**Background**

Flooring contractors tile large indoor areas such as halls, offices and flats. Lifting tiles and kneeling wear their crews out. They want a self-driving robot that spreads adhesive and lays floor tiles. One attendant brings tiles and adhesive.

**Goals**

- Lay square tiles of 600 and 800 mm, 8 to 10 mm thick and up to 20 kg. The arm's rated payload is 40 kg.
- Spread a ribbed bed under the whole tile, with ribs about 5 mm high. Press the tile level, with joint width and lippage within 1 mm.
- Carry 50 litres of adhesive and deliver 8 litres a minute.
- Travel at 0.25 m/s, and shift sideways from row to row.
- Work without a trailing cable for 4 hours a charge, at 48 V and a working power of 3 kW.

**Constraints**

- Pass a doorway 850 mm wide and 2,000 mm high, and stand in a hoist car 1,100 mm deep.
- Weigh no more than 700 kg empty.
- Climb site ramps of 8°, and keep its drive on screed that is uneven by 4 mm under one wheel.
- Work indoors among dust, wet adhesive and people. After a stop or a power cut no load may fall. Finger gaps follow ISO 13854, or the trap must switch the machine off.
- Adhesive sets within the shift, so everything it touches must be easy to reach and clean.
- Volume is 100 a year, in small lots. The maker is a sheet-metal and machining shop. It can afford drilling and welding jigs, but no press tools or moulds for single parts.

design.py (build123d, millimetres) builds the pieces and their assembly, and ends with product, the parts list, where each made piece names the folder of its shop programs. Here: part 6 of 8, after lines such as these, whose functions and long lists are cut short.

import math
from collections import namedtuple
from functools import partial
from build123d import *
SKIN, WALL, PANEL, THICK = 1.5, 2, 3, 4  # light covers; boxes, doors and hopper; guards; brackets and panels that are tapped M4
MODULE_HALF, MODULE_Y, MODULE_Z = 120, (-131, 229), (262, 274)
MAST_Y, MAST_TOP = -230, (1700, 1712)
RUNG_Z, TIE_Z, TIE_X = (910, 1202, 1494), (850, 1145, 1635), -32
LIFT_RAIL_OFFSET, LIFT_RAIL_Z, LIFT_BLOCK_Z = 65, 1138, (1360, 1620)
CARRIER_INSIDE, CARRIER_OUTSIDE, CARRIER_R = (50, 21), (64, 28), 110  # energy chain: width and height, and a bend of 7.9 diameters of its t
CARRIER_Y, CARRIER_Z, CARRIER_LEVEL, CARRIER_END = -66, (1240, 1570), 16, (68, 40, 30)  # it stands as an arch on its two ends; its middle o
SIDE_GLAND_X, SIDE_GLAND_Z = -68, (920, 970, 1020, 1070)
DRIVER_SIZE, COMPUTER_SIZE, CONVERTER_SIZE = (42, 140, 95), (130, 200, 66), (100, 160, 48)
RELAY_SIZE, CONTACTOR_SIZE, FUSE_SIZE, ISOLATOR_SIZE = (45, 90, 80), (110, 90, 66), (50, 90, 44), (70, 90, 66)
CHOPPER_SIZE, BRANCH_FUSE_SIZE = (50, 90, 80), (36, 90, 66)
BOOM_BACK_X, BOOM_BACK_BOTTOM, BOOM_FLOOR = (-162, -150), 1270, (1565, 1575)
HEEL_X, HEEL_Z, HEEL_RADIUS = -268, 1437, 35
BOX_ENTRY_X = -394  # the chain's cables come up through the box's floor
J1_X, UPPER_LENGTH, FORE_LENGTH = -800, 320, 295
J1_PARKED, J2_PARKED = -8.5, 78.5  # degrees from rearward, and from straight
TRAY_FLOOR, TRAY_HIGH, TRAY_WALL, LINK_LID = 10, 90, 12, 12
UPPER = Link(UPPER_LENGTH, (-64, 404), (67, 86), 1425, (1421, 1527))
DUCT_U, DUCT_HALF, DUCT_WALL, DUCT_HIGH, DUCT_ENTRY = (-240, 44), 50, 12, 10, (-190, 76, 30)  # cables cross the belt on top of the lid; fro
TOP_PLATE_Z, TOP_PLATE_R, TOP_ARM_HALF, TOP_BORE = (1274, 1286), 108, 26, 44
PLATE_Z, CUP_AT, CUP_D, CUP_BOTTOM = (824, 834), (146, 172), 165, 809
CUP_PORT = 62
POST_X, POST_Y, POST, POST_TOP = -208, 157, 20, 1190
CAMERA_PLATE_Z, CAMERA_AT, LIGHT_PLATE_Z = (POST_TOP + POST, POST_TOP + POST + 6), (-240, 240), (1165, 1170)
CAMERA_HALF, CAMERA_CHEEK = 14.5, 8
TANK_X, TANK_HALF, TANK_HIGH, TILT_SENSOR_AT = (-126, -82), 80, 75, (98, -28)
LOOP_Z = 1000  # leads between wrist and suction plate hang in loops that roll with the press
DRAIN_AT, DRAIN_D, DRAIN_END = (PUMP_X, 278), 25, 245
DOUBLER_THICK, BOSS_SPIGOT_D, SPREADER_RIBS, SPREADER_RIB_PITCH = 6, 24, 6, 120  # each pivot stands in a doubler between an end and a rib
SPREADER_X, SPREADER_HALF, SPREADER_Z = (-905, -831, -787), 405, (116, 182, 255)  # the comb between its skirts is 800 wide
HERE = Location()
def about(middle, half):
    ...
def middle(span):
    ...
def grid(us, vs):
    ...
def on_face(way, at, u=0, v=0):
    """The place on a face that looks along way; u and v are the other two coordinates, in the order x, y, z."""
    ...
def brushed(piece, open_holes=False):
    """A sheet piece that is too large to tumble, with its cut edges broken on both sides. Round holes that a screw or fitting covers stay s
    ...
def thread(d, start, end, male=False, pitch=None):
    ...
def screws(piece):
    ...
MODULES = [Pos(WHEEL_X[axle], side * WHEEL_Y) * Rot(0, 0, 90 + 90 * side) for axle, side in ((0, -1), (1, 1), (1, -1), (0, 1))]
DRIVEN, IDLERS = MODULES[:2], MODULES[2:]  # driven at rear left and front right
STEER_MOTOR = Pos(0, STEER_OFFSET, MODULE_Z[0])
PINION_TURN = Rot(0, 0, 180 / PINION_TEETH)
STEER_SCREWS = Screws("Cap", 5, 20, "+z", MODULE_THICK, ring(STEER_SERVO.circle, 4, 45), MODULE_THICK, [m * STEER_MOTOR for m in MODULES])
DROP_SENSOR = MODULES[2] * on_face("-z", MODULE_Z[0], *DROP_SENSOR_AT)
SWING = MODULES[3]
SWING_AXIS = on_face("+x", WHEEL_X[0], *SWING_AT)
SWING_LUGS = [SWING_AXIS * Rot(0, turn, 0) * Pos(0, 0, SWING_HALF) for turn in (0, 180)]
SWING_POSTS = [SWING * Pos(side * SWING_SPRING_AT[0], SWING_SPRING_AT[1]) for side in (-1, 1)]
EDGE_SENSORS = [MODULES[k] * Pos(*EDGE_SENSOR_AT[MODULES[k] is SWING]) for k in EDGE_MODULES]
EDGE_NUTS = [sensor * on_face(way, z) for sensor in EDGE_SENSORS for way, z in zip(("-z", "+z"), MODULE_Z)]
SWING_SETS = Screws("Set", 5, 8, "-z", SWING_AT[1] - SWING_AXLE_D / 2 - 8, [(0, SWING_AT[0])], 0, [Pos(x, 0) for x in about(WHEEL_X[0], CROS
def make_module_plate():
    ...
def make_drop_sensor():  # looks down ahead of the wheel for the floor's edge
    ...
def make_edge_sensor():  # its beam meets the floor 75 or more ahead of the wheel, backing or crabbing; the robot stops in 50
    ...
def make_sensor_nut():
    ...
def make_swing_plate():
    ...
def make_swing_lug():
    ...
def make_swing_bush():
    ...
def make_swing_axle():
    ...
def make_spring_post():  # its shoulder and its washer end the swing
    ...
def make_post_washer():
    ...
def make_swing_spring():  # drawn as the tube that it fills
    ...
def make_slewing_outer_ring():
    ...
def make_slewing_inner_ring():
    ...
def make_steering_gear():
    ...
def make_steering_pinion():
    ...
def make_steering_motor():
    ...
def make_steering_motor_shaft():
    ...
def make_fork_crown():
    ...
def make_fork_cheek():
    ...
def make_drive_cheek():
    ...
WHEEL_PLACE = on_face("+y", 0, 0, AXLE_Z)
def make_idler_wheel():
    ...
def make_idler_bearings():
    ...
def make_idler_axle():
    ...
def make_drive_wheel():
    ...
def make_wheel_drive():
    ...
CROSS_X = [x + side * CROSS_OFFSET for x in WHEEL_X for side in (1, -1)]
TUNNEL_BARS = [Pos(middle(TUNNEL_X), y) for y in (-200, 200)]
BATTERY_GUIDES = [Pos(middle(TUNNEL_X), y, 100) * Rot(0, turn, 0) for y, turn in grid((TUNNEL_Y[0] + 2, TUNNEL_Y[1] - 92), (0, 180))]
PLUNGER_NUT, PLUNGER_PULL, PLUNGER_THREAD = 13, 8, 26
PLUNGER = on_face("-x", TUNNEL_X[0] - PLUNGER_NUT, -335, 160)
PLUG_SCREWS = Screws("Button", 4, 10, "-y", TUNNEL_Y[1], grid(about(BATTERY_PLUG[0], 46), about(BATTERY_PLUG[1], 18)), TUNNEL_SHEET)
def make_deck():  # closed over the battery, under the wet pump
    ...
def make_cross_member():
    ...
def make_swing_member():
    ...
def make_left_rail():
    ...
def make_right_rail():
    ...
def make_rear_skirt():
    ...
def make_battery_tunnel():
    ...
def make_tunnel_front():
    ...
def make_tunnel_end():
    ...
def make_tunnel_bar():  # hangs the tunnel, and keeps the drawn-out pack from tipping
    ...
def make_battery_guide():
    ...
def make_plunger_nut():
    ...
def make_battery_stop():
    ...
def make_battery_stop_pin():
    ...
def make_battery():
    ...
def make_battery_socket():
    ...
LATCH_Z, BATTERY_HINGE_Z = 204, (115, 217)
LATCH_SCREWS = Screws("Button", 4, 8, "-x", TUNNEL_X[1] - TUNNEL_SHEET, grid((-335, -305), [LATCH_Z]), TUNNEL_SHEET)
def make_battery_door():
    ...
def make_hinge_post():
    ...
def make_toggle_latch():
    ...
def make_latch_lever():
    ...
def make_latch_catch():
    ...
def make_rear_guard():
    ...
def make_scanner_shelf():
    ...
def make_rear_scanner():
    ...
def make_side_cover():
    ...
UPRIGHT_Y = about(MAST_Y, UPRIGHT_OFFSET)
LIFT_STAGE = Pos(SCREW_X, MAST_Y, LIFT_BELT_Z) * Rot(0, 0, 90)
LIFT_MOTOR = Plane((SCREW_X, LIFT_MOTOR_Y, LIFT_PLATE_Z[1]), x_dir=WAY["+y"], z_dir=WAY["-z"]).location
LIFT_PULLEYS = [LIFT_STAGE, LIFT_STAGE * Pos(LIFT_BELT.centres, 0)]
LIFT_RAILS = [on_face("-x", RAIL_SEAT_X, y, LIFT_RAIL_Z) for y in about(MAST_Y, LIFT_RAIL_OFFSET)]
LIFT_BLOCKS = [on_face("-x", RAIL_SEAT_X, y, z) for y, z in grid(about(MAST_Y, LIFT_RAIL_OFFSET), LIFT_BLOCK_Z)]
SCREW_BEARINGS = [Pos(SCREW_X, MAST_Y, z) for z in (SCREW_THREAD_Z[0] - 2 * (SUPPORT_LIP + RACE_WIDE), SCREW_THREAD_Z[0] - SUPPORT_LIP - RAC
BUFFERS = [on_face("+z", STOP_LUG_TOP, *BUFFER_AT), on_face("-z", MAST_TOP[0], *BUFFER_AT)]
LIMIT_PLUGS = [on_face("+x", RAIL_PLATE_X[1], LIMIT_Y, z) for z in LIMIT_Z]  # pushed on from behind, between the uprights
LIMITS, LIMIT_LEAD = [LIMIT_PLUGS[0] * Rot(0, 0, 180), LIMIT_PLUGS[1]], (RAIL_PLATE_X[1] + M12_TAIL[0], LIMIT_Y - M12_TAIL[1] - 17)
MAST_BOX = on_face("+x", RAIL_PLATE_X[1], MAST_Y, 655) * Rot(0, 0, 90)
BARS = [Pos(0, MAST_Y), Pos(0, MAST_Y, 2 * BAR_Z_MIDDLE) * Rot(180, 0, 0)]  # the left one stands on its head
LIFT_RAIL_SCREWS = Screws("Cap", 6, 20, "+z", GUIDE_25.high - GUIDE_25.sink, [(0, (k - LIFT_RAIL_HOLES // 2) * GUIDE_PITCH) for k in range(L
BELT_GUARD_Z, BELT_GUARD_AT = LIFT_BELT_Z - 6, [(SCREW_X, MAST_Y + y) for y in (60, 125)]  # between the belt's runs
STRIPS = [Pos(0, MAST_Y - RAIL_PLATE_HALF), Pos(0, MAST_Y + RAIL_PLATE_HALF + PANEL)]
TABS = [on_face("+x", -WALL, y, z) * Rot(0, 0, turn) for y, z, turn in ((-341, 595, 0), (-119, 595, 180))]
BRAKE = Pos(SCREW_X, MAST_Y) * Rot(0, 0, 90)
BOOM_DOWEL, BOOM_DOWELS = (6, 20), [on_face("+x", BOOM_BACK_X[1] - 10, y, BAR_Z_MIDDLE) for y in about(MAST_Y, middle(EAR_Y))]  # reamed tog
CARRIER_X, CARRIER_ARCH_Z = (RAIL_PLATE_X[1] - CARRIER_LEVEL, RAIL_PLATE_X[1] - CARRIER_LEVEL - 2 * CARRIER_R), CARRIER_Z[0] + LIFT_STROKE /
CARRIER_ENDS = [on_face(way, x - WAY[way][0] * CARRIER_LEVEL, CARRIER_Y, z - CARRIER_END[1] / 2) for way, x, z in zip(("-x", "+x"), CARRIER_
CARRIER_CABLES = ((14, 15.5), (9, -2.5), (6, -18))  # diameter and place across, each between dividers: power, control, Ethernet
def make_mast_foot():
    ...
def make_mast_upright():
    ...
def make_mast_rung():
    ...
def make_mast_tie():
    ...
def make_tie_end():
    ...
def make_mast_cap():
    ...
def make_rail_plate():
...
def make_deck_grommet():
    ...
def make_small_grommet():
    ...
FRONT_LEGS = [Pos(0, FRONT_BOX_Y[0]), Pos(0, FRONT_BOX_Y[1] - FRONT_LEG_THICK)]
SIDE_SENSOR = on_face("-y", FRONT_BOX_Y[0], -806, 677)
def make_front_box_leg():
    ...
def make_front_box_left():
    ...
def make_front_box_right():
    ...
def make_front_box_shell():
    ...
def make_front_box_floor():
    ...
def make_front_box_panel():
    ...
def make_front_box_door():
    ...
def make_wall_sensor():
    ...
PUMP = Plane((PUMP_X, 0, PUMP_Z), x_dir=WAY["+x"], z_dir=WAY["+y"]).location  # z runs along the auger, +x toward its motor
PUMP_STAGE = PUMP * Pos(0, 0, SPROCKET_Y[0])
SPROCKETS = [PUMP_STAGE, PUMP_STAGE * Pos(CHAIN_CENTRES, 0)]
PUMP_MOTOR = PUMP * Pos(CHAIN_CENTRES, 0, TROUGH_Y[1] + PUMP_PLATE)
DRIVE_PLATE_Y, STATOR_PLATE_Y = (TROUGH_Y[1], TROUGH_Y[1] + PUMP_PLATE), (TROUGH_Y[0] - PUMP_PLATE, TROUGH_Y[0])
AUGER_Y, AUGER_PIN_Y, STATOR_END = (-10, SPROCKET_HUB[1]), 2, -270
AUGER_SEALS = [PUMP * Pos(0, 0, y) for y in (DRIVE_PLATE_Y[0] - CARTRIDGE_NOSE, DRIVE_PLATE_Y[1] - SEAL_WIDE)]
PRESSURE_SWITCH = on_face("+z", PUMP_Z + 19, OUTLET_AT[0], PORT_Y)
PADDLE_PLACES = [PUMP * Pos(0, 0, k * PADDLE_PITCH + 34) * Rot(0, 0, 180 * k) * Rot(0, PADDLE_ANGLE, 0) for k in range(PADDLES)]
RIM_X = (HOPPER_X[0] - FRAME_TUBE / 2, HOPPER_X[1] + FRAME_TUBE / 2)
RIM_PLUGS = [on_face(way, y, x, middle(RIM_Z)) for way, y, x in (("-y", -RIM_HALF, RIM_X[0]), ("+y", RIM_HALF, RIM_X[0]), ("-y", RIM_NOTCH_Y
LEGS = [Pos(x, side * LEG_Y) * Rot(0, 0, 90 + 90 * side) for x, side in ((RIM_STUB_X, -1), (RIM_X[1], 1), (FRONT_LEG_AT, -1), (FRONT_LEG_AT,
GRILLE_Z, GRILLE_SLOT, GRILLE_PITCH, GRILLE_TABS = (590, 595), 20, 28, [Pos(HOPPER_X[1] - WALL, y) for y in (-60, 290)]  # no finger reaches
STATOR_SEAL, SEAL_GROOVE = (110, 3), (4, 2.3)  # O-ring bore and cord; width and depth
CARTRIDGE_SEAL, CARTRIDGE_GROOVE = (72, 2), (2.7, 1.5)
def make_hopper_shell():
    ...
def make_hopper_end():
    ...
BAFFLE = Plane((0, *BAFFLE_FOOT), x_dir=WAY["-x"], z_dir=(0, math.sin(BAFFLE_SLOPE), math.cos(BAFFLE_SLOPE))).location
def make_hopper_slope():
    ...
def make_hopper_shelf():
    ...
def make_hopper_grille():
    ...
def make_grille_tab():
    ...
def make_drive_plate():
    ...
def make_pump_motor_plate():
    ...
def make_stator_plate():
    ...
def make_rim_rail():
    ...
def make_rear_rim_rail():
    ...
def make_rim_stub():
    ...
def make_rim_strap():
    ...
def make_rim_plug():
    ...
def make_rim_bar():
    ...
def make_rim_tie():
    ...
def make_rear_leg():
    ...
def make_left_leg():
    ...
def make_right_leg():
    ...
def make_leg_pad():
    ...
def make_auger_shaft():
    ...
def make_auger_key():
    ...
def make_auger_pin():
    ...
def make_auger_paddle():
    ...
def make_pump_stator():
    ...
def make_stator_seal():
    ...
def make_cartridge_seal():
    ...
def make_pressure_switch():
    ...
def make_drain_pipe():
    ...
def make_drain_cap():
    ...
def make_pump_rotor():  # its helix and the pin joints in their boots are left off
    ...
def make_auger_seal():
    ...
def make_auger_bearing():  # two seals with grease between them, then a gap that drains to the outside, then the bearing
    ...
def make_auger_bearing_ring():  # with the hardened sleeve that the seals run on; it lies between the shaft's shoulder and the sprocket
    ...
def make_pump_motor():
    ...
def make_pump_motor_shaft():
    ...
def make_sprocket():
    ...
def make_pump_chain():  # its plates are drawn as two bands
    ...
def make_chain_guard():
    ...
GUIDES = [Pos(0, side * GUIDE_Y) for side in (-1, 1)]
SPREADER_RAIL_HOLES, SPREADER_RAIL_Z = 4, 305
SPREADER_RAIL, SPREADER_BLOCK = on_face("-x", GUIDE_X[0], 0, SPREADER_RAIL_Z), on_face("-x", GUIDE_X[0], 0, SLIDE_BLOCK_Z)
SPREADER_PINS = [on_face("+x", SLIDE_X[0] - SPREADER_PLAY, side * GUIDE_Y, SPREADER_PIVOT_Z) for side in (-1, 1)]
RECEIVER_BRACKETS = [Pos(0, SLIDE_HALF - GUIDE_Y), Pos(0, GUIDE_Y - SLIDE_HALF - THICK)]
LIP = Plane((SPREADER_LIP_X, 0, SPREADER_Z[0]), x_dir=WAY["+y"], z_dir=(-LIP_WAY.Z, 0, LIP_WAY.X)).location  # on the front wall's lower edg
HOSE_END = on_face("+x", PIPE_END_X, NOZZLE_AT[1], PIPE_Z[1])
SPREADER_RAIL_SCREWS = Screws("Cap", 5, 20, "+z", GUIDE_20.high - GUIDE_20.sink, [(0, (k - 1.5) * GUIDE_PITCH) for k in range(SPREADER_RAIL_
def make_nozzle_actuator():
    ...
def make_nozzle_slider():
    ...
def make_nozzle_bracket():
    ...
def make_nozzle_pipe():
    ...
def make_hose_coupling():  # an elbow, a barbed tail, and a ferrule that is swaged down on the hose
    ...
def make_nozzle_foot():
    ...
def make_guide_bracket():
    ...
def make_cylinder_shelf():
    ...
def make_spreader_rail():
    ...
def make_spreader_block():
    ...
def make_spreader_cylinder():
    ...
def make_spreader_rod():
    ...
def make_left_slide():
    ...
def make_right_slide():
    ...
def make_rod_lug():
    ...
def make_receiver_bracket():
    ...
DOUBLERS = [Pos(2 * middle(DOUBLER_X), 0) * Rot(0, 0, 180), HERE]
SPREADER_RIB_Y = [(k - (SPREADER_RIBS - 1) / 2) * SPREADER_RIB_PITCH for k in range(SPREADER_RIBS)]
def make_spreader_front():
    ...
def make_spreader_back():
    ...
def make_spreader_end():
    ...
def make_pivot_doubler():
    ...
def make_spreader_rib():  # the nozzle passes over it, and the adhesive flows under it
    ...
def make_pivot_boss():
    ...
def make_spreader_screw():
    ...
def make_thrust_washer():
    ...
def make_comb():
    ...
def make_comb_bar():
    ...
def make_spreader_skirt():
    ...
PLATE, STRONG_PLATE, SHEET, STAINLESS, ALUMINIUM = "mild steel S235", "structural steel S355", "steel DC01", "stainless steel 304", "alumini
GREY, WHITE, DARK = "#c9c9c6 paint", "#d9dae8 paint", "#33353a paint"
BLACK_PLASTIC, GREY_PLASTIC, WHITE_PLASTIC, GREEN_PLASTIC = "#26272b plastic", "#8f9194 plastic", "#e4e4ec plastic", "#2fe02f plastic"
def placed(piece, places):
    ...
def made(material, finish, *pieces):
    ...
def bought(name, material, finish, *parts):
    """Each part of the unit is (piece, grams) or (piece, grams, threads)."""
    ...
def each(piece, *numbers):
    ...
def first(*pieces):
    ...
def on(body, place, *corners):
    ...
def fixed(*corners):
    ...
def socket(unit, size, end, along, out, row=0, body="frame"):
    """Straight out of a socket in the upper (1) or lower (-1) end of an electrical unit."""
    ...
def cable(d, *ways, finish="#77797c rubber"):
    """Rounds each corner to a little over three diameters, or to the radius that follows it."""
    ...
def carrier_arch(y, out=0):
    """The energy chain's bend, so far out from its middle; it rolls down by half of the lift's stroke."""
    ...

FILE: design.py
def arm_cables():
    near, far = (partial(socket, unit, DRIVER_SIZE, body="carriage") for unit in ARM_DRIVERS)
    fuses, band = partial(socket, BRANCH_FUSE, BRANCH_FUSE_SIZE, body="carriage"), (CARRIER_OUTSIDE[0] - CARRIER_INSIDE[0]) / 2
    carried, held, wrist = (partial(on, body, place) for body, place in (("carriage", HERE), ("suction plate", GRIPPER), ("gripper", GRIPPER)))
    box_z, floor, tube_finish = CAMERA_PLATE_Z[1] + 10, PLATE_Z[1] + 28, "#9fb7d0 plastic"
    elbow_rotor, wrist_rotor = (arm.lid_top - arm.slip_ring.long - ROTOR_LONG for arm in (ARM_1, ARM_2))

    def up_mast(k, top):
        """Out of its gland, up through the energy chain, and round into the driver box's floor."""
        (d, across_chain), z, low = CARRIER_CABLES[k], SIDE_GLAND_Z[3 - k], CARRIER_Z[1] - CARRIER_END[1] - (CARRIER_X[1] - BOX_ENTRY_X) / 2
        y, entry_y = CARRIER_Y + across_chain, CARRIER_Y + 0.75 * across_chain
        return [*fixed((SIDE_GLAND_X, 80, z), (SIDE_GLAND_X, y, z), (CARRIER_X[0], y, CARRIER_Z[0] - CARRIER_END[1] - 20)), *carrier_arch(y),
                *carried((CARRIER_X[1], y, low), (BOX_ENTRY_X, entry_y, low), (BOX_ENTRY_X, entry_y, top))]

    def boom_box(x, z):
        return carried((x, -327, z), (x, -327, 1652))

    def into_boom(dx, dz):
        return carried((J1_X + dx, -75, BOOM_CABLE_AT[1] + dz))

    def to_shoulder(k, du, dv):
        return far(-1, 10 - 10 * k, 35) + into_boom(du, 6 * k - 6) + carried((J1_X + du, MAST_Y + dv, BOOM_CABLE_AT[1] + 6 * k - 6), (J1_X + du, MAST_Y + dv, BOOM_FLOOR[1] + 60))

    def to_motor(body, arm, v, top):
        """From the hub down to the plug on the motor's side."""
        z, plug = arm.link.bottom + TRAY_FLOOR + 30, (arm.joint.seat * arm.joint.motor_seat * Pos(arm.joint.flange / 2 + arm.joint.motor_long - 22, 36, 30)).position
        return on(body, arm.place, (0, v, top), (0, v, z), (15, plug.Y, z), plug)

    def to_slip_ring(body, arm, u, v):
        """Over the motor, up through the lid ahead of the belt, and along the duct."""
        under, duct, entry = arm.top - 10, arm.lid_top + DUCT_HIGH / 2, arm.link.length + DUCT_ENTRY[0]
        return on(body, arm.place, (u, v, under), (entry - 25, v, under), (entry + 25, v, duct), (arm.link.length - arm.slip_ring.d / 2 - 1.5, v, duct))

    def through_upper_link(v):
        """With this loop under the hub, 380 of free cable share J1's twist of 100 degrees each way."""
        low = UPPER.bottom + TRAY_FLOOR + 8
        return on("upper link", LINK_1, (-12, v, ARM_1.lid_top + 20), (-12, v, low), (44, v, low)) + to_slip_ring("upper link", ARM_1, 44, v)

    def through_bulkhead(x, dy):
        return boom_box(x, 1690 + 2 * dy)[::-1] + on("carriage", BULKHEAD_HOLE, (dy, 0, -30), (dy, 0, 30))

    def under_camera_plate(side, dx, z):
        return held((-150 + dx, side * 54, box_z), (-150 + dx, side * 118, box_z), (-150 + dx, side * 118, z))

    def down_post(side, dx):
        return under_camera_plate(side, dx, 1150) + held((POST_X + 14, side * (POST_Y - 12) + dx / 3, 1110), (POST_X + 14, side * (POST_Y - 12) + dx / 3, floor + 60))

    return [
        *[cable(band, fixed((CARRIER_X[0] + out, y, CARRIER_Z[0])), carrier_arch(y, out), carried((CARRIER_X[1] - out, y, CARRIER_Z[1])), finish=GREY_PLASTIC)
          for y in about(CARRIER_Y, (CARRIER_INSIDE[0] + band) / 2) for out in [(k + 0.5) * band - CARRIER_OUTSIDE[1] / 2 for k in range(4)]],  # the chain's side bands
        cable(CARRIER_CABLES[0][0], socket(CONTACTOR, CONTACTOR_SIZE, 1, 28, 285), fixed((-106, 130, SIDE_GLAND_Z[3])), up_mast(0, 1718), far(1, 8, 50)[::-1]),
        cable(CARRIER_CABLES[1][0], socket(SAFETY_RELAY, RELAY_SIZE, 1, -7, 55), fixed((-106, 130, SIDE_GLAND_Z[2])), up_mast(1, 1672), carried((-480, -68, 1672), (-740, -45, 1672)), into_boom(-12, -10), carried((J1_X - 12, -160, 1698)), boom_box(-715, 1698)),
        cable(CARRIER_CABLES[2][0], socket(COMPUTER, COMPUTER_SIZE, -1, -35, 25), fixed((-50, 115, 1385), (-50, 115, SIDE_GLAND_Z[1])), up_mast(2, 1683), carried((-480, -56, 1683), (-735, -35, 1683)), into_boom(-4, 14), carried((J1_X - 4, -160, 1722)), boom_box(-685, 1722)),
        cable(5, boom_box(-670, 1728)[::-1], carried((J1_X + 15, -160, 1716)), into_boom(15, 4), carried((-730, -25, 1670), (-380, -20, 1660), (-350, -10, 1630)), on("driver box door", HERE, (-348, 25, 1615), (-420, 0, 1640)),
              on("driver box door", STOPS[1], (0, 0, -62), (0, 0, -45))),
        cable(9, near(1, 10, 32), far(1, -8, 32)[::-1]),
        cable(9, near(-1, -2, 32, 0.6), carried((-730, -62, 1660)), into_boom(12, -12), carried((J1_X + 12, -150, 1696), (-507, -150, 1696), (-507, -184, 1680), (-507, -184, 1626))),
        cable(9, to_shoulder(0, 0, -13), to_motor("upper link", ARM_1, -13, ARM_1.lid_top)),
        # J3's motor
        cable(9, to_shoulder(1, -12, -5), through_upper_link(-5)),
        cable(9, to_motor("fore link", ARM_2, -5, elbow_rotor)),
        # the gripper's supply
        cable(9, near(-1, 11, 20)[:1], fuses(1, -7, 20)[:1]),
        cable(7, fuses(-1, 6, 28), carried((-868, -60, 1712)), into_boom(-15, 6), carried((J1_X - 15, -150, 1714), (J1_X - 30, -250, 1705)), boom_box(-745, 1700)),
        cable(9, boom_box(-735, 1716)[::-1], carried((J1_X - 12, MAST_Y + 5, 1716), (J1_X - 12, MAST_Y + 5, BOOM_FLOOR[1] + 60)), through_upper_link(5)),
        cable(9, on("fore link", LINK_2, (0, 5, elbow_rotor)), to_slip_ring("fore link", ARM_2, 0, 5)),
        cable(9, wrist((0, 0, wrist_rotor), (0, 0, 1255), (0, 112, 1255), (0, 112, LOOP_Z), (-62, 112, LOOP_Z)), held((-62, 112, 1255), (-125, 112, 1255), (-125, 54, 1250))),
        *[cable(5, on("fore link", LINK_2, (-7, v, elbow_rotor), (-7, v, z), (-7, 35, z), (place.position.X, place.position.Y + 15, z)), on("fore link", LINK_2 * place, (0, 0, -20))) for place, v, z in ((TOOL_SOCKET, -2.5, 1355), (TOOL_PLUG, 2.5, 1365))],
        cable(7, far(-1, -10, 50), into_boom(6, 12), carried((J1_X + 6, -160, 1720)), boom_box(-700, 1715)),
        cable(4, through_bulkhead(-640, -2.5), on("carriage", BOOM_LAMP, (0, 0, -35), (0, 0, 0))),
        cable(4, through_bulkhead(-652, 2.5), carried((*HEEL_MIDDLE, 1690), (*HEEL_MIDDLE, HEEL_Z))),
        *[cable(4, near(1, 8 * k - 10, 20), carried((-450, -25, 1590 + 8 * k), (-350, -10, 1590 + 8 * k)), on("driver box door", HERE, (-345, 30, 1590 + 8 * k), (-420, 0, 1645 + 4 * k)), on("driver box door", unit, (0, 0, -58), (0, 0, -depth)))
          for k, (unit, depth) in enumerate(((BUTTONS[1], 45), (LAMPS[2], 0)))],
        *[cable(5, held((-160, side * 54, box_z), (-160, side * 150, box_z), (CAMERA_AT[0], side * 190, box_z - 4), (CAMERA_AT[0], side * (CAMERA_AT[1] - CAMERA_HALF), box_z - 4))) for side in (-1, 1)],
        *[cable(4, under_camera_plate(side, 0, 1158), held((-170, side * CAMERA_AT[1], 1158), (CAMERA_AT[0] + 42, side * CAMERA_AT[1], 1158))) for side in (-1, 1)],
        cable(4, under_camera_plate(-1, -14, 1140), held((-185, -60, 1140), (-185, -20, 1140))),
        cable(6, under_camera_plate(1, 22, 1150)[:2], wrist((-128, 118, LOOP_Z), (0, 53, LOOP_Z), (0, 53, 1085))),
        cable(6, under_camera_plate(-1, 22, 1150)[:2], on("left level cylinder", GRIPPER, (-128, -118, LOOP_Z), (0, -97, LOOP_Z), (0, -97, 1083))),
        cable(6, under_camera_plate(1, 14, 1135)[:2], on("rear level cylinder", GRIPPER, (-136, 118, LOOP_Z - 20), (97, 130, LOOP_Z - 20), (97, 0, LOOP_Z - 20), (97, 0, 1083))),
        cable(4, down_post(-1, 0), held((-180, -62, floor - 12), (55, -62, floor - 12), (55, TILT_SENSOR_AT[1], floor - 12), (TILT_SENSOR_AT[0] - 20, TILT_SENSOR_AT[1], floor - 12))),
        cable(4, down_post(-1, -7), held((-185, -100, floor), (-CUP_AT[0], -100, floor), (-CUP_AT[0], -122, floor))),
        cable(4, down_post(-1, 7), held((-180, -75, floor - 18), (60, -75, floor - 18), (70, -CUP_AT[1], floor), (CUP_AT[0] - 36, -CUP_AT[1], floor))),
        cable(4, down_post(1, -14), held((POST_X + 14, 125, floor + 15), (-170, 115, floor), (-170, CUP_AT[1] - 33, floor))),
        cable(4, down_post(1, -7), held((-170, 80, floor - 18), (CUP_AT[0], 80, floor - 18), (CUP_AT[0] + 25, 95, floor), (CUP_AT[0], 122, floor))),
        cable(4, down_post(1, 7), held((-170, 125, floor + 50), (0, 125, floor + 50), (0, VALVE_AT[1] - 17, floor + 50))),
        *[cable(6, held((x / 14, VALVE_AT[1] - 14, floor + 10 - y / 30), (x / 14, 140, floor + 10 - y / 30), (x / 1.6, 110, floor + 12), (x, y, floor + 12), (x, y, PLATE_Z[1] + 8)), finish=tube_finish)
          for x, y in grid(about(0, CUP_AT[0]), about(0, CUP_AT[1] - CUP_PORT))],
        cable(6, held((-CUP_AT[0] + 36, VALVE_AT[1], floor), (-16, VALVE_AT[1], floor)), finish=tube_finish),
        cable(6, held((CUP_AT[0] - 25, 33 - CUP_AT[1], floor), (CUP_AT[0] - 25, -85, floor), (64, -68, floor), (64, 40, floor), (80, 100, floor), (80, VALVE_AT[1], floor), (16, VALVE_AT[1], floor)), finish=tube_finish),
        cable(6, held((middle(TANK_X), 60, CAMERA_PLATE_Z[0] - TANK_HIGH), (middle(TANK_X), 60, 1090), (-186, 132, 1040), (-186, 132, 925), (-60, 140, 915), (0, 140, floor + 20), (0, VALVE_AT[1] - 14, floor + 20)), finish=tube_finish),
    ]


def reaching(x):
    """The arm's angles from its parked pose with the gripper square, and straight ahead at x."""
    dx, dy = x - J1_X, GRIPPER.position.Y - MAST_Y
    elbow = math.acos((dx**2 + dy**2 - UPPER_LENGTH**2 - FORE_LENGTH**2) / (2 * UPPER_LENGTH * FORE_LENGTH))
    shoulder = math.atan2(dy, dx) - math.atan2(FORE_LENGTH * math.sin(elbow), UPPER_LENGTH + FORE_LENGTH * math.cos(elbow))
    j1, j2 = math.degrees(shoulder) - J1_PARKED, math.degrees(elbow) - J2_PARKED
    return {"J1": round(j1, 1), "J2": round(j2, 1), "J3": round(-j1 - j2, 1)}


if __name__ == "__main__":
    assembly = Compound(children=[
        HERE * make_deck(),  # Deck-1
        *placed(make_cross_member(), [Pos(x, 0) for x in CROSS_X[2:]]),  # Cross member
        *placed(make_swing_member(), SWING_SETS.frames),  # Swing member
        HERE * make_left_rail(),  # Left rail-1
        HERE * make_right_rail(),  # Right rail-1
        HERE * brushed(make_rear_skirt(), open_holes=True),  # Rear skirt-1
        HERE * make_rear_guard(),  # Rear guard-1
        HERE * make_scanner_shelf(),  # Scanner shelf-1
        HERE * make_rear_scanner(),  # Rear scanner-1
        HERE * brushed(make_side_cover()),  # Side cover-1
        HERE * brushed(make_battery_tunnel()),  # Battery tunnel-1
        HERE * brushed(make_tunnel_front()),  # Tunnel front-1
        HERE * make_tunnel_end(),  # Tunnel end-1
        *placed(make_tunnel_bar(), TUNNEL_BARS),  # Tunnel bar
        *placed(make_battery_guide(), BATTERY_GUIDES),  # Battery guide
        PLUNGER * make_plunger_nut(),  # Plunger nut-1
        PLUNGER * make_battery_stop(),  # Battery stop-1
        PLUNGER * make_battery_stop_pin(),  # Battery stop pin-1
        HERE * make_battery(),  # Battery-1
        HERE * make_battery_socket(),  # Battery socket-1
        HERE * make_battery_door(),  # Battery door-1
        HERE * make_toggle_latch(),  # Toggle latch-1
        HERE * make_latch_lever(),  # Latch lever-1
        HERE * make_latch_catch(),  # Latch catch-1
        *placed(make_hinge_post(), [Pos(0, 0, z) for z in BATTERY_HINGE_Z]),  # Hinge post
        *placed(make_module_plate(), MODULES[:3]),  # Module plate
        SWING * make_swing_plate(),  # Swing plate-1
        *placed(make_swing_lug(), SWING_LUGS),  # Swing lug
        *placed(make_swing_bush(), SWING_LUGS),  # Swing bush
        SWING_AXIS * make_swing_axle(),  # Swing axle-1
        *placed(make_spring_post(), SWING_POSTS),  # Spring post
        *placed(make_post_washer(), SWING_POSTS),  # Post washer
        *placed(make_swing_spring(), [post * Pos(0, 0, MODULE_Z[1]) for post in SWING_POSTS]),  # Swing spring
        *placed(make_slewing_outer_ring(), MODULES),  # Slewing outer ring
        *placed(make_slewing_inner_ring(), MODULES),  # Slewing inner ring
        *placed(make_steering_gear(), MODULES),  # Steering gear
        *placed(make_steering_pinion(), [module * STEER_MOTOR * PINION_TURN for module in MODULES]),  # Steering pinion
        *placed(make_steering_motor(), [module * STEER_MOTOR for module in MODULES]),  # Steering motor
        *placed(make_steering_motor_shaft(), [module * STEER_MOTOR * PINION_TURN for module in MODULES]),  # Steering motor shaft
        *placed(make_fork_crown(), MODULES),  # Fork crown
        *placed(make_fork_cheek(), MODULES + [module * Rot(0, 0, 180) for module in IDLERS]),  # Fork cheek
        *placed(make_drive_cheek(), DRIVEN),  # Drive cheek
        *placed(make_wheel_drive(), DRIVEN),  # Wheel drive
        *placed(make_drive_wheel(), [module * WHEEL_PLACE for module in DRIVEN]),  # Drive wheel
        *placed(make_idler_wheel(), [module * WHEEL_PLACE for module in IDLERS]),  # Idler wheel
        *placed(make_idler_bearings(), [module * WHEEL_PLACE for module in IDLERS]),  # Idler bearings
        *placed(make_idler_axle(), [module * WHEEL_PLACE for module in IDLERS]),  # Idler axle
        HERE * make_mast_foot(),  # Mast foot-1
        *placed(make_mast_upright(), [Pos(0, y) for y in UPRIGHT_Y]),  # Mast upright
        *placed(make_mast_rung(), [Pos(0, MAST_Y, z) for z in RUNG_Z]),  # Mast rung
        *placed(make_mast_tie(), [Pos(0, 0, z) for z in TIE_Z]),  # Mast tie
        *placed(make_tie_end(), [Pos(0, 0, z) for z in TIE_Z]),  # Tie end
        HERE * make_mast_cap(),  # Mast cap-1
        HERE * make_rail_plate(),  # Rail plate-1
        HERE * make_lift_plate(),  # Lift plate-1
        HERE * make_belt_guard(),  # Belt guard-1
        *placed(make_guard_spacer(), [Pos(*spot) for spot in BELT_GUARD_AT]),  # Guard spacer
        HERE * make_stop_lug(),  # Stop lug-1
        *placed(make_front_gusset(), [Pos(0, y) for y in UPRIGHT_Y]),  # Front gusset
        HERE * brushed(make_side_gusset()),  # Side gusset-1
        HERE * make_cap_gusset(),  # Cap gusset-1
        *placed(make_cover_tab(), TABS),  # Cover tab
        *placed(make_lift_rail(), LIFT_RAILS),  # Lift rail
        *placed(make_lift_block(), LIFT_BLOCKS),  # Lift block
        LIFT_STAGE * make_ball_screw(),  # Ball screw-1
        HERE * make_ball_nut(),  # Ball nut-1
        HERE * make_fixed_support(),  # Fixed support-1
        HERE * make_floating_support(),  # Floating support-1
        *placed(make_screw_bearing_outer_ring(), SCREW_BEARINGS),  # Screw bearing outer ring
        *placed(make_screw_bearing_inner_ring(), SCREW_BEARINGS),  # Screw bearing inner ring
        SCREW_BEARINGS[0] * make_screw_lock_nut(),  # Screw lock nut-1
        *placed(make_carriage_bar(), BARS),  # Carriage bar
        HERE * make_nut_bracket(),  # Nut bracket-1
        LIFT_MOTOR * make_lift_motor(),  # Lift motor-1
        LIFT_MOTOR * make_lift_motor_shaft(),  # Lift motor shaft-1
        LIFT_PULLEYS[0] * make_screw_pulley(),  # Screw pulley-1
        LIFT_PULLEYS[1] * make_lift_motor_pulley(),  # Lift motor pulley-1
        LIFT_STAGE * make_lift_belt(),  # Lift belt-1
        HERE * make_brake_plate(),  # Brake plate-1
        BRAKE * make_lift_brake(),  # Lift brake-1
        BRAKE * make_lift_brake_hub(),  # Lift brake hub-1
        *placed(make_carrier_plate(), CARRIER_ENDS),  # Carrier plate
        CARRIER_ENDS[0] * make_carrier_end(),  # Carrier end-1
        CARRIER_ENDS[1] * make_moving_carrier_end(),  # Moving carrier end-1
        *placed(make_boom_dowel(), BOOM_DOWELS),  # Boom dowel
        *placed(make_buffer(), BUFFERS),  # Buffer
        *placed(make_limit_switch(), LIMITS),  # Limit switch
        *placed(make_sensor_plug(), LIMIT_PLUGS),  # Sensor plug
        HERE * make_limit_vane(),  # Limit vane-1
        *placed(make_junction_box(), [MAST_BOX, BOOM_BOX]),  # Junction box
        HERE * brushed(make_mast_front_cover()),  # Mast front cover-1
        *placed(make_mast_side_cover(), STRIPS),  # Mast side cover
        HERE * make_boom_floor(),  # Boom floor-1
        HERE * brushed(make_boom_left_side()),  # Boom left side-1
        HERE * brushed(make_boom_right_side()),  # Boom right side-1
        HERE * make_boom_nose(),  # Boom nose-1
        HERE * make_boom_bulkhead(),  # Boom bulkhead-1
        HERE * make_heel_rib(),  # Heel rib-1
        HERE * make_heel_bumper(),  # Heel bumper-1
        HERE * make_boom_back(),  # Boom back-1
        *placed(make_carriage_rib(), [Pos(0, 0, z) for z in CARRIAGE_RIB_Z]),  # Carriage rib
        HERE * brushed(make_boom_lid()),  # Boom lid-1
        HERE * make_cable_bracket(),  # Cable bracket-1
        HERE * brushed(make_driver_box()),  # Driver box-1
        HERE * make_driver_box_front(),  # Driver box front-1
        HERE * make_driver_box_rear(),  # Driver box rear-1
        HERE * make_driver_box_tab(),  # Driver box tab-1
        HERE * brushed(make_driver_box_door()),  # Driver box door-1
        J1.place * make_j1_reducer(),  # J1 reducer-1
        J1.output * make_j1_reducer_output(),  # J1 reducer output-1
        J1.place * make_j1_reducer_input(),  # J1 reducer input-1
        J1.stage * make_j1_pulley(),  # J1 pulley-1
        J1.stage * make_j1_belt(),  # J1 belt-1
        J1.motor * make_j1_motor(),  # J1 motor-1
        J1.motor * make_j1_motor_shaft(),  # J1 motor shaft-1
        J1.pulley * make_j1_motor_pulley(),  # J1 motor pulley-1
        J1.carried * make_j1_sleeve(),  # J1 sleeve-1
        *placed(make_j1_pin(), J1.pins),  # J1 pin
        J1.carried * make_j1_hub(),  # J1 hub-1
        J2.place * make_j2_reducer(),  # J2 reducer-1
        J2.output * make_j2_reducer_output(),  # J2 reducer output-1
        J2.place * make_j2_reducer_input(),  # J2 reducer input-1
        J2.stage * make_j2_pulley(),  # J2 pulley-1
        J2.stage * make_j2_belt(),  # J2 belt-1
        J2.motor * make_j2_motor(),  # J2 motor-1
        J2.motor * make_j2_motor_shaft(),  # J2 motor shaft-1
        J2.pulley * make_j2_motor_pulley(),  # J2 motor pulley-1
        J2.carried * make_j2_sleeve(),  # J2 sleeve-1
        *placed(make_j2_pin(), J2.pins),  # J2 pin
        J2.carried * make_j2_hub(),  # J2 hub-1
        J3.place * make_j3_reducer(),  # J3 reducer-1
        J3.output * make_j3_reducer_output(),  # J3 reducer output-1
        J3.place * make_j3_reducer_input(),  # J3 reducer input-1
        J3.stage * make_j3_pulley(),  # J3 pulley-1
        J3.stage * make_j3_belt(),  # J3 belt-1
        J3.motor * make_j3_motor(),  # J3 motor-1
        J3.motor * make_j3_motor_shaft(),  # J3 motor shaft-1
        J3.pulley * make_j3_motor_pulley(),  # J3 motor pulley-1
        J3.carried * make_j3_sleeve(),  # J3 sleeve-1
        J3.pins[0] * make_j3_pin(),  # J3 pin-1
        LINK_1 * make_upper_tray(),  # Upper tray-1
        LINK_1 * make_upper_lid(),  # Upper lid-1
        *placed(brushed(make_upper_side_cover()), [LINK_1 * side for side in ARM_1.sides]),  # Upper side cover
        LINK_1 * make_upper_nose(),  # Upper nose-1
        LINK_2 * make_fore_tray(),  # Fore tray-1
        LINK_2 * make_fore_lid(),  # Fore lid-1
        *placed(brushed(make_fore_side_cover()), [LINK_2 * side for side in ARM_2.sides]),  # Fore side cover
        LINK_2 * make_fore_nose(),  # Fore nose-1
        LINK_1 * ARM_1.cover_seat * make_service_cover(),  # Service cover-1
        LINK_2 * ARM_2.cover_seat * make_socket_cover(),  # Socket cover-1
        LINK_2 * TOOL_SOCKET * make_teach_socket(),  # Teach socket-1
        LINK_2 * TOOL_PLUG * make_tool_socket(),  # Tool socket-1
        ARM_1.ring_place * make_j2_slip_ring(),  # J2 slip ring-1
        ARM_1.ring_place * make_j2_slip_ring_rotor(),  # J2 slip ring rotor-1
        ARM_1.ring_place * make_j2_drive_bush(),  # J2 drive bush-1
        ARM_2.ring_place * make_j3_slip_ring(),  # J3 slip ring-1
        ARM_2.ring_place * make_j3_slip_ring_rotor(),  # J3 slip ring rotor-1
        ARM_2.ring_place * make_j3_drive_bush(),  # J3 drive bush-1
        *placed(make_cable_duct(), [arm.place * arm.duct_seat for arm in (ARM_1, ARM_2)]),  # Cable duct
        *placed(make_cable_cover(), [arm.place * arm.duct_seat for arm in (ARM_1, ARM_2)]),  # Cable cover
        GRIPPER * make_wrist_flange(),  # Wrist flange-1
        GRIPPER * Pos(*WRIST_PIN_AT, TOP_PLATE_Z[1] - 6) * make_wrist_pin(),  # Wrist pin-1
        GRIPPER * make_top_plate(),  # Top plate-1
        GRIPPER * make_centring_ring(),  # Centring ring-1
        *placed(make_press_spacer(), [GRIPPER * Pos(*spot) for spot in SPACER_AT]),  # Press spacer
        GRIPPER * make_press_cylinder(),  # Press cylinder-1
        GRIPPER * make_press_rod(),  # Press rod-1
        *placed(make_pivot_lug(), [GRIPPER * lug for lug in LUGS]),  # Pivot lug
        GRIPPER * make_gimbal_cross(),  # Gimbal cross-1
        *placed(make_shoulder_screw(), [GRIPPER * pin for pin in PINS]),  # Shoulder screw
        *placed(make_pivot_outer_ring(), [GRIPPER * race for race in RACES_AT]),  # Pivot outer ring
        *placed(make_pivot_inner_ring(), [GRIPPER * race for race in RACES_AT]),  # Pivot inner ring
        *placed(make_pivot_spacer(), [GRIPPER * spacer for spacer in PIVOT_SPACERS]),  # Pivot spacer
        *placed(make_disc_springs(), [GRIPPER * PINS[k] for k in SPRUNG]),  # Disc springs
        *placed(make_level_cylinder(), [GRIPPER * level for level in LEVELS]),  # Level cylinder
        *placed(make_level_rod(), [GRIPPER * level for level in LEVELS]),  # Level rod
        *placed(make_level_socket(), [GRIPPER * level for level in LEVELS]),  # Level socket
        GRIPPER * make_suction_plate(),  # Suction plate-1
        *placed(make_suction_cup(), [GRIPPER * cup for cup in CUPS]),  # Suction cup
        *placed(make_vibrator(), [GRIPPER * cup for cup in CUPS[:2]]),  # Vibrator
        *placed(make_vacuum_pump(), [GRIPPER * cup for cup in CUPS[2:]]),  # Vacuum pump
        GRIPPER * make_vacuum_valve(),  # Vacuum valve-1
        GRIPPER * make_vacuum_tank(),  # Vacuum tank-1
        GRIPPER * make_tilt_sensor(),  # Tilt sensor-1
        *placed(make_camera_post(), [GRIPPER, GRIPPER * Pos(0, -2 * POST_Y)]),  # Camera post

        GRIPPER * make_camera_bar(),  # Camera bar-1
        GRIPPER * make_camera_plate(),  # Camera plate-1
        *placed(make_camera_cheek(), [GRIPPER * cheek for cheek in CHEEKS]),  # Camera cheek
        *placed(make_light_plate(), [GRIPPER * camera for camera in CAMERAS]),  # Light plate
        *placed(make_ring_light(), [GRIPPER * camera for camera in CAMERAS]),  # Ring light
        *placed(make_camera(), [GRIPPER * camera for camera in CAMERAS]),  # Camera
        GRIPPER * make_vision_box(),  # Vision box-1
        GRIPPER * make_sensor_hanger(),  # Sensor hanger-1
        *placed(make_laser_receiver(), SENSORS),  # Laser receiver
        *placed(make_range_sensor(), SENSORS),  # Range sensor
        HERE * brushed(make_cabinet_left()),  # Cabinet left-1
        HERE * brushed(make_cabinet_right()),  # Cabinet right-1
        HERE * brushed(make_cabinet_hood()),  # Cabinet hood-1
        HERE * make_cabinet_panel(),  # Cabinet panel-1
        HERE * make_mounting_plate(),  # Mounting plate-1
        HERE * make_cabinet_floor(),  # Cabinet floor-1
        HERE * make_cabinet_tab(),  # Cabinet tab-1
        HERE * brushed(make_cabinet_door()),  # Cabinet door-1
        HERE * make_control_recess(),  # Control recess-1
        HERE * brushed(make_lidar_cap()),  # Lidar cap-1
        HERE * make_lidar(),  # Lidar-1
        COMPUTER * make_computer(),  # Computer-1
        CONVERTER * make_converter(),  # Converter-1
        SAFETY_RELAY * make_safety_relay(),  # Safety relay-1
        CONTACTOR * make_contactor(),  # Contactor-1
        CHOPPER * make_brake_chopper(),  # Brake chopper-1
        BRANCH_FUSE * make_gripper_fuses(),  # Gripper fuses-1
        FUSE * make_fuse_holder(),  # Fuse holder-1
        ISOLATOR * make_isolator(),  # Isolator-1
        BOARD * make_interface_board(),  # Interface board-1
        *placed(make_standoff(), [BOARD * Pos(*spot) for spot in BOARD_HOLES]),  # Standoff
        *placed(make_cable_saddle(), SADDLES),  # Cable saddle
        *placed(make_servo_driver(), DRIVER_SCREWS.frames),  # Servo driver
        HERE * make_front_box_left(),  # Front box left-1
        HERE * make_front_box_right(),  # Front box right-1
        HERE * brushed(make_front_box_shell()),  # Front box shell-1
        HERE * brushed(make_front_box_floor()),  # Front box floor-1
        HERE * make_front_box_panel(),  # Front box panel-1
        *placed(make_front_box_leg(), FRONT_LEGS),  # Front box leg
        HERE * brushed(make_front_box_door()),  # Front box door-1
        SIDE_SENSOR * make_wall_sensor(),  # Wall sensor-1
        DROP_SENSOR * make_drop_sensor(),  # Drop sensor-1
        *placed(make_edge_sensor(), EDGE_SENSORS),  # Edge sensor
        *placed(make_sensor_nut(), EDGE_NUTS),  # Sensor nut
        *placed(make_cabinet_door_leaf(), CABINET_HINGES),  # Cabinet door leaf
        *placed(make_cabinet_frame_leaf(), CABINET_HINGES),  # Cabinet frame leaf
        *placed(make_door_leaf(), HINGES),  # Door leaf
        *placed(make_frame_leaf(), HINGES),  # Frame leaf
        *placed(make_door_lock(), LOCKS),  # Door lock
        *placed(make_lock_handle(), LOCKS),  # Lock handle
        *placed(make_lock_tongue(), LOCKS),  # Lock tongue
        DOOR_FACES[0] * make_cabinet_frame(),  # Cabinet frame-1
        DOOR_FACES[0] * make_cabinet_seal(),  # Cabinet seal-1
        DOOR_FACES[1] * make_front_box_frame(),  # Front box frame-1
        DOOR_FACES[1] * make_front_box_seal(),  # Front box seal-1
        DOOR_FACES[2] * make_driver_box_frame(),  # Driver box frame-1
        DOOR_FACES[2] * make_driver_box_seal(),  # Driver box seal-1
        *placed(make_signal_lamp(), [*LAMPS, BOOM_LAMP]),  # Signal lamp
        *placed(make_filter_fan(), VENTS),  # Filter fan
        *placed(make_stop_button(), STOPS),  # Stop button
        *placed(make_start_button(), BUTTONS),  # Start button
        *placed(make_selector_switch(), SELECTORS),  # Selector switch
        *placed(make_switch_nut(), STOPS + BUTTONS + SELECTORS + [LINK_2 * place for place in TOOL_NUTS]),  # Switch nut
        SOUNDER * make_sounder(),  # Sounder-1
        GLANDS[3] * make_cable_gland(),  # Cable gland-1
        *placed(make_narrow_gland(), GLANDS[:3]),  # Narrow gland
        *placed(make_blind_gland(), GLANDS[4:]),  # Blind gland
        *placed(make_gland_nut(), GLANDS),  # Gland nut
        *placed(make_grommet(), GROMMETS),  # Grommet
        PANEL_GROMMET * make_panel_grommet(),  # Panel grommet-1
        BOOM_GROMMET * make_boom_grommet(),  # Boom grommet-1
        *placed(make_deck_grommet(), DECK_GROMMETS),  # Deck grommet
        *placed(make_small_grommet(), SMALL_GROMMETS),  # Small grommet
        HERE * brushed(make_hopper_shell()),  # Hopper shell-1
        HERE * brushed(make_hopper_end()),  # Hopper end-1
        BAFFLE * make_hopper_slope(),  # Hopper slope-1
        HERE * make_hopper_shelf(),  # Hopper shelf-1
        HERE * make_hopper_grille(),  # Hopper grille-1
        *placed(make_grille_tab(), GRILLE_TABS),  # Grille tab
        PUMP_MOTOR * make_pump_motor_plate(),  # Pump motor plate-1
        HERE * make_drive_plate(),  # Drive plate-1
        HERE * make_stator_plate(),  # Stator plate-1
        Pos(RIM_X[0], 0) * make_rim_rail(),  # Rim rail-1
        HERE * make_rear_rim_rail(),  # Rear rim rail-1
        HERE * make_rim_stub(),  # Rim stub-1
        HERE * make_rim_strap(),  # Rim strap-1
        *placed(make_rim_plug(), RIM_PLUGS),  # Rim plug
        HERE * make_rim_bar(),  # Rim bar-1
        HERE * make_rim_tie(),  # Rim tie-1
        *placed(make_rear_leg(), LEGS[:2]),  # Rear leg
        LEGS[2] * make_left_leg(),  # Left leg-1
        LEGS[3] * make_right_leg(),  # Right leg-1
        *placed(make_leg_pad(), LEGS),  # Leg pad
        PUMP * make_auger_shaft(),  # Auger shaft-1
        *placed(make_auger_paddle(), PADDLE_PLACES),  # Auger paddle
        PUMP * make_auger_key(),  # Auger key-1
        PUMP * on_face("+x", -20, 0, AUGER_PIN_Y) * make_auger_pin(),  # Auger pin-1
        PUMP * make_pump_stator(),  # Pump stator-1
        PUMP * make_pump_rotor(),  # Pump rotor-1
        PUMP * Pos(0, 0, STATOR_PLATE_Y[0] - SEAL_GROOVE[1] / 2) * make_stator_seal(),  # Stator seal-1
        PUMP * Pos(0, 0, DRIVE_PLATE_Y[1] + CARTRIDGE_GROOVE[1] / 2) * make_cartridge_seal(),  # Cartridge seal-1
        *placed(make_auger_seal(), AUGER_SEALS),  # Auger seal
        PRESSURE_SWITCH * make_pressure_switch(),  # Pressure switch-1
        Pos(*DRAIN_AT) * make_drain_pipe(),  # Drain pipe-1
        Pos(*DRAIN_AT) * make_drain_cap(),  # Drain cap-1
        PUMP * make_auger_bearing(),  # Auger bearing-1
        PUMP * make_auger_bearing_ring(),  # Auger bearing ring-1
        PUMP_MOTOR * make_pump_motor(),  # Pump motor-1
        PUMP_MOTOR * make_pump_motor_shaft(),  # Pump motor shaft-1
        *placed(make_sprocket(), SPROCKETS),  # Sprocket
        PUMP_STAGE * make_pump_chain(),  # Pump chain-1
        HERE * make_chain_guard(),  # Chain guard-1
        HERE * make_nozzle_actuator(),  # Nozzle actuator-1
        HERE * make_nozzle_slider(),  # Nozzle slider-1
        HERE * make_nozzle_bracket(),  # Nozzle bracket-1
        HERE * make_nozzle_pipe(),  # Nozzle pipe-1
        HERE * make_nozzle_foot(),  # Nozzle foot-1
        HOSE_END * make_hose_coupling(),  # Hose coupling-1
        *placed(make_guide_bracket(), GUIDES),  # Guide bracket
        *placed(make_cylinder_shelf(), GUIDES),  # Cylinder shelf
        *placed(make_spreader_rail(), [guide * SPREADER_RAIL for guide in GUIDES]),  # Spreader rail
        *placed(make_spreader_block(), [guide * SPREADER_BLOCK for guide in GUIDES]),  # Spreader block
        *placed(make_spreader_cylinder(), GUIDES),  # Spreader cylinder
        *placed(make_spreader_rod(), GUIDES),  # Spreader rod
        GUIDES[0] * make_left_slide(),  # Left slide-1
        GUIDES[1] * make_right_slide(),  # Right slide-1
        *placed(make_rod_lug(), GUIDES),  # Rod lug
        *placed(make_receiver_bracket(), RECEIVER_BRACKETS),  # Receiver bracket
        HERE * brushed(make_spreader_front()),  # Spreader front-1
        HERE * brushed(make_spreader_back()),  # Spreader back-1
        *placed(make_spreader_end(), [Pos(0, -SPREADER_HALF - WALL), Pos(0, SPREADER_HALF)]),  # Spreader end
        *placed(make_pivot_doubler(), DOUBLERS),  # Pivot doubler
        *placed(make_spreader_rib(), [Pos(0, y) for y in SPREADER_RIB_Y]),  # Spreader rib
        *placed(make_pivot_boss(), SPREADER_PINS),  # Pivot boss
        *placed(make_spreader_screw(), SPREADER_PINS),  # Spreader screw
        *placed(make_thrust_washer(), SPREADER_PINS),  # Thrust washer
        HERE * brushed(make_comb()),  # Comb-1
        LIP * make_comb_bar(),  # Comb bar-1
        *placed(make_spreader_skirt(), [Pos(0, -SPREADER_HALF), Pos(0, SPREADER_HALF - THICK)]),  # Spreader skirt
        *screws("Button screw M4x6"),  # Button screw M4x6
        *screws("Button screw M4x8"),  # Button screw M4x8
        *screws("Button screw M4x10"),  # Button screw M4x10
        *screws("Button screw M4x12"),  # Button screw M4x12
        *screws("Button screw M4x16"),  # Button screw M4x16
        *screws("Button screw M4x20"),  # Button screw M4x20
        *screws("Button screw M5x12"),  # Button screw M5x12
        *screws("Button screw M5x16"),  # Button screw M5x16
        *screws("Button screw M6x12"),  # Button screw M6x12
        *screws("Button screw M6x16"),  # Button screw M6x16
        *screws("Button screw M6x25"),  # Button screw M6x25
        *screws("Cap screw M3x6"),  # Cap screw M3x6
        *screws("Cap screw M3x12"),  # Cap screw M3x12
        *screws("Cap screw M4x12"),  # Cap screw M4x12
        *screws("Cap screw M4x16"),  # Cap screw M4x16
        *screws("Cap screw M4x25"),  # Cap screw M4x25
        *screws("Cap screw M4x50"),  # Cap screw M4x50
        *screws("Cap screw M4x60"),  # Cap screw M4x60
        *screws("Cap screw M5x12"),  # Cap screw M5x12
        *screws("Cap screw M5x16"),  # Cap screw M5x16
        *screws("Cap screw M5x20"),  # Cap screw M5x20
        *screws("Cap screw M5x25"),  # Cap screw M5x25
        *screws("Cap screw M5x35"),  # Cap screw M5x35
        *screws("Cap screw M5x65"),  # Cap screw M5x65
        *screws("Cap screw M6x16"),  # Cap screw M6x16
        *screws("Cap screw M6x20"),  # Cap screw M6x20
        *screws("Cap screw M6x25"),  # Cap screw M6x25
        *screws("Cap screw M6x50"),  # Cap screw M6x50
        *screws("Cap screw M6x55"),  # Cap screw M6x55
        *screws("Cap screw M8x16"),  # Cap screw M8x16
        *screws("Cap screw M8x20"),  # Cap screw M8x20
        *screws("Cap screw M8x25"),  # Cap screw M8x25
        *screws("Cap screw M8x30"),  # Cap screw M8x30
        *screws("Cap screw M8x40"),  # Cap screw M8x40
        *screws("Cap screw M8x60"),  # Cap screw M8x60
        *screws("Cap screw M8x70"),  # Cap screw M8x70
        *screws("Cap screw M10x25"),  # Cap screw M10x25
        *screws("Countersunk screw M8x25"),  # Countersunk screw M8x25
        *screws("Hexagon screw M12x25"),  # Hexagon screw M12x25
        *screws("Set screw M5x8"),  # Set screw M5x8
    ])

    # The folded arm has room for a few degrees of any one joint; the controller unfolds it with all three at once.
    ARM_JOINTS = (("J1", J1, "carriage", "upper link", (-10, 190)), ("J2", J2, "upper link", "fore link", (-228, 71)), ("J3", J3, "fore link", "gripper", (-180, 180)))
    SIDES, LEVEL_NAMES, LOCK_NAMES = ("left", "right"), ("left level", "rear level"), ("lower cabinet lock", "upper cabinet lock", "front box lock", "driver box lock")
    RATIO, RAIL_COVERED = 80, [name for name, place in zip(LIFT_RAIL_SCREWS.names(), [rail * spot for rail in LIFT_RAILS for spot in LIFT_RAIL_SCREWS.places]) if any(abs(place.position.Z - z) < 50 for z in LIFT_BLOCK_Z)]
    SLIDE_COVERED = [name for k, name in enumerate(SPREADER_RAIL_SCREWS.names()) if k % SPREADER_RAIL_HOLES == 2]
    GROMMET_WALLS = {"Grommet": first("Cabinet left", *["Front box shell"] * 3, "Driver box", "Cabinet left"), "Panel grommet": first("Cabinet panel"), "Boom grommet": first("Boom right side"), "Deck grommet": first(*["Deck"] * 4, "Rail plate"),
                     "Small grommet": [*each("Mast rung", 1, 1, 2, 2, 3, 3), *first("Cabinet hood", "Boom bulkhead")]}
    RACES, RIBS = ("Screw bearing outer ring", "Screw bearing inner ring"), each("Spreader rib", *range(1, SPREADER_RIBS + 1))
    MEMBERS, MODULE_BASES = each("Cross member", 1, 2) + each("Swing member", 1, 2), ("frame", "frame", "frame", "swing")
    HINGE_PIN, REACHES = Pos(*HINGE_AXIS), (GRIPPER.position.X, -430, -520, -640, -760, -880, -1010, -1150, -1260, -1340)

    product = {
        "name": "Floor-tile laying robot",
        "yearly": 100,
        "pieces": {
            **made(PLATE, GREY, "Deck", "Cross member", "Swing member", "Tunnel bar", "Battery guide", "Left rail", "Right rail", "Guide bracket", "Cylinder shelf", "Latch catch", "Hinge post", "Mast foot", "Mast upright", "Mast rung", "Mast tie", "Tie end", "Mast cap", "Rail plate", "Lift plate", "Stop lug",
                   "Front gusset", "Side gusset", "Cap gusset", "Carrier plate", "Cover tab", "Boom floor", "Boom left side", "Boom right side", "Boom nose", "Boom bulkhead", "Heel rib", "Boom back", "Carriage rib", "Cabinet floor", "Cabinet tab", "Rod lug",
                   "Mounting plate", "Cabinet panel", "Front box panel", "Front box leg", "Lidar cap", "Cable bracket", "Sensor hanger", "Receiver bracket", "Scanner shelf"),
            **made(SHEET, GREY, "Rear skirt", "Rear guard", "Belt guard", "Chain guard", "Side cover", "Battery tunnel", "Tunnel front", "Tunnel end", "Battery door", "Mast front cover", "Mast side cover", "Boom lid", "Driver box", "Driver box front", "Driver box rear",
                   "Driver box tab", "Driver box door", "Upper side cover", "Upper nose", "Fore side cover", "Fore nose", "Service cover", "Socket cover", "Cabinet left", "Cabinet right", "Cabinet hood", "Cabinet door",
                   "Control recess", "Front box left", "Front box right", "Front box shell", "Front box floor", "Front box door", "Cabinet frame", "Front box frame", "Driver box frame"),
            **made(STRONG_PLATE, GREY, "Left slide", "Right slide"),
            **made(SHEET, DARK, "Cable cover"),
            **made(SHEET, "zinc steel", "Limit vane"),
            **made(PLATE, WHITE, "Module plate", "Swing plate", "Swing lug", "Fork crown", "Fork cheek", "Drive cheek"),
            **made(PLATE, "zinc steel", "Nut bracket", "Brake plate", "Pivot lug"),
            **made("steel C45", "blackened steel", "Steering gear", "Steering pinion", "Idler axle", "Spring post", "Gimbal cross"),
            **made("spring steel", "zinc steel", "Swing spring"),
            **made(ALUMINIUM, "aluminium", "Carriage bar", "Upper tray", "Upper lid", "Fore tray", "Fore lid", "J1 hub", "J2 hub", "Wrist flange", "Top plate", "Press spacer", "Suction plate", "Camera post", "Camera bar", "Camera plate", "Camera cheek", "Light plate",
                   "Guard spacer", "Cable duct", "Centring ring", "J1 sleeve", "J2 sleeve", "J3 sleeve"),
            **made(STAINLESS, "stainless steel", "Hopper shell", "Hopper end", "Hopper slope", "Hopper shelf", "Drive plate", "Stator plate", "Rim rail", "Rear rim rail", "Rim stub", "Rim strap", "Rim bar", "Rim tie", "Rear leg", "Left leg", "Right leg", "Leg pad", "Auger shaft", "Auger paddle",
                   "Nozzle bracket", "Nozzle pipe", "Nozzle foot", "Spreader front", "Spreader back", "Spreader end", "Pivot boss", "Pivot doubler", "Spreader rib", "Comb", "Comb bar", "Spreader skirt", "Pump motor plate", "Hopper grille", "Grille tab", "Drain pipe"),
            **made("FR4", "green", "Interface board"),
            **bought("LiFePO4 battery 48 V 105 Ah with BMS, pilot-switched contactor, protection and thermistor", "steel", DARK, ("Battery", 48000)),
            **bought("index plunger M16 x 1.5, pin 8, sprung", "steel", "blackened steel", ("Battery stop", 35, [thread(16, (0, 0, 0), (0, 0, -PLUNGER_THREAD), True, 1.5)]), ("Battery stop pin", 35)),
            **bought("hexagon weld nut DIN 929, M16 x 1.5", "steel", GREY, ("Plunger nut", 29, [thread(16, (0, 0, 0), (0, 0, -PLUNGER_NUT), pitch=1.5)])),
            **bought("flanged composite bush 16 x 18 x 12, PTFE on steel", "steel", "steel", ("Swing bush", 6)),
            **bought("hardened and ground shaft 16 h6, cut to 238", "steel", "steel", ("Swing axle", 375)),
            **bought("large washer ISO 7093, 8.4 x 24 x 2", "steel", "zinc steel", ("Post washer", 6)),
            **bought("blind-mate battery socket 48 V 160 A, two poles, pilot pair and CAN, floating contacts, gathers 3 mm", "PA6", BLACK_PLASTIC, ("Battery socket", 220, PLUG_SCREWS.threads(deep=9))),
            **bought("toggle latch 60 mm", "steel", "zinc steel", ("Toggle latch", 45, LATCH_SCREWS.threads()), ("Latch lever", 30)),
            **bought("crossed roller bearing RU124, 80 x 165 x 22, sealed", "steel", WHITE, ("Slewing outer ring", 1480), ("Slewing inner ring", 1130)),
            **bought("servo motor 48 V 200 W with absolute encoder and planetary gearbox 50 to 1", "aluminium", WHITE, ("Steering motor", 2000, STEER_SCREWS.threads()), ("Steering motor shaft", 80)),
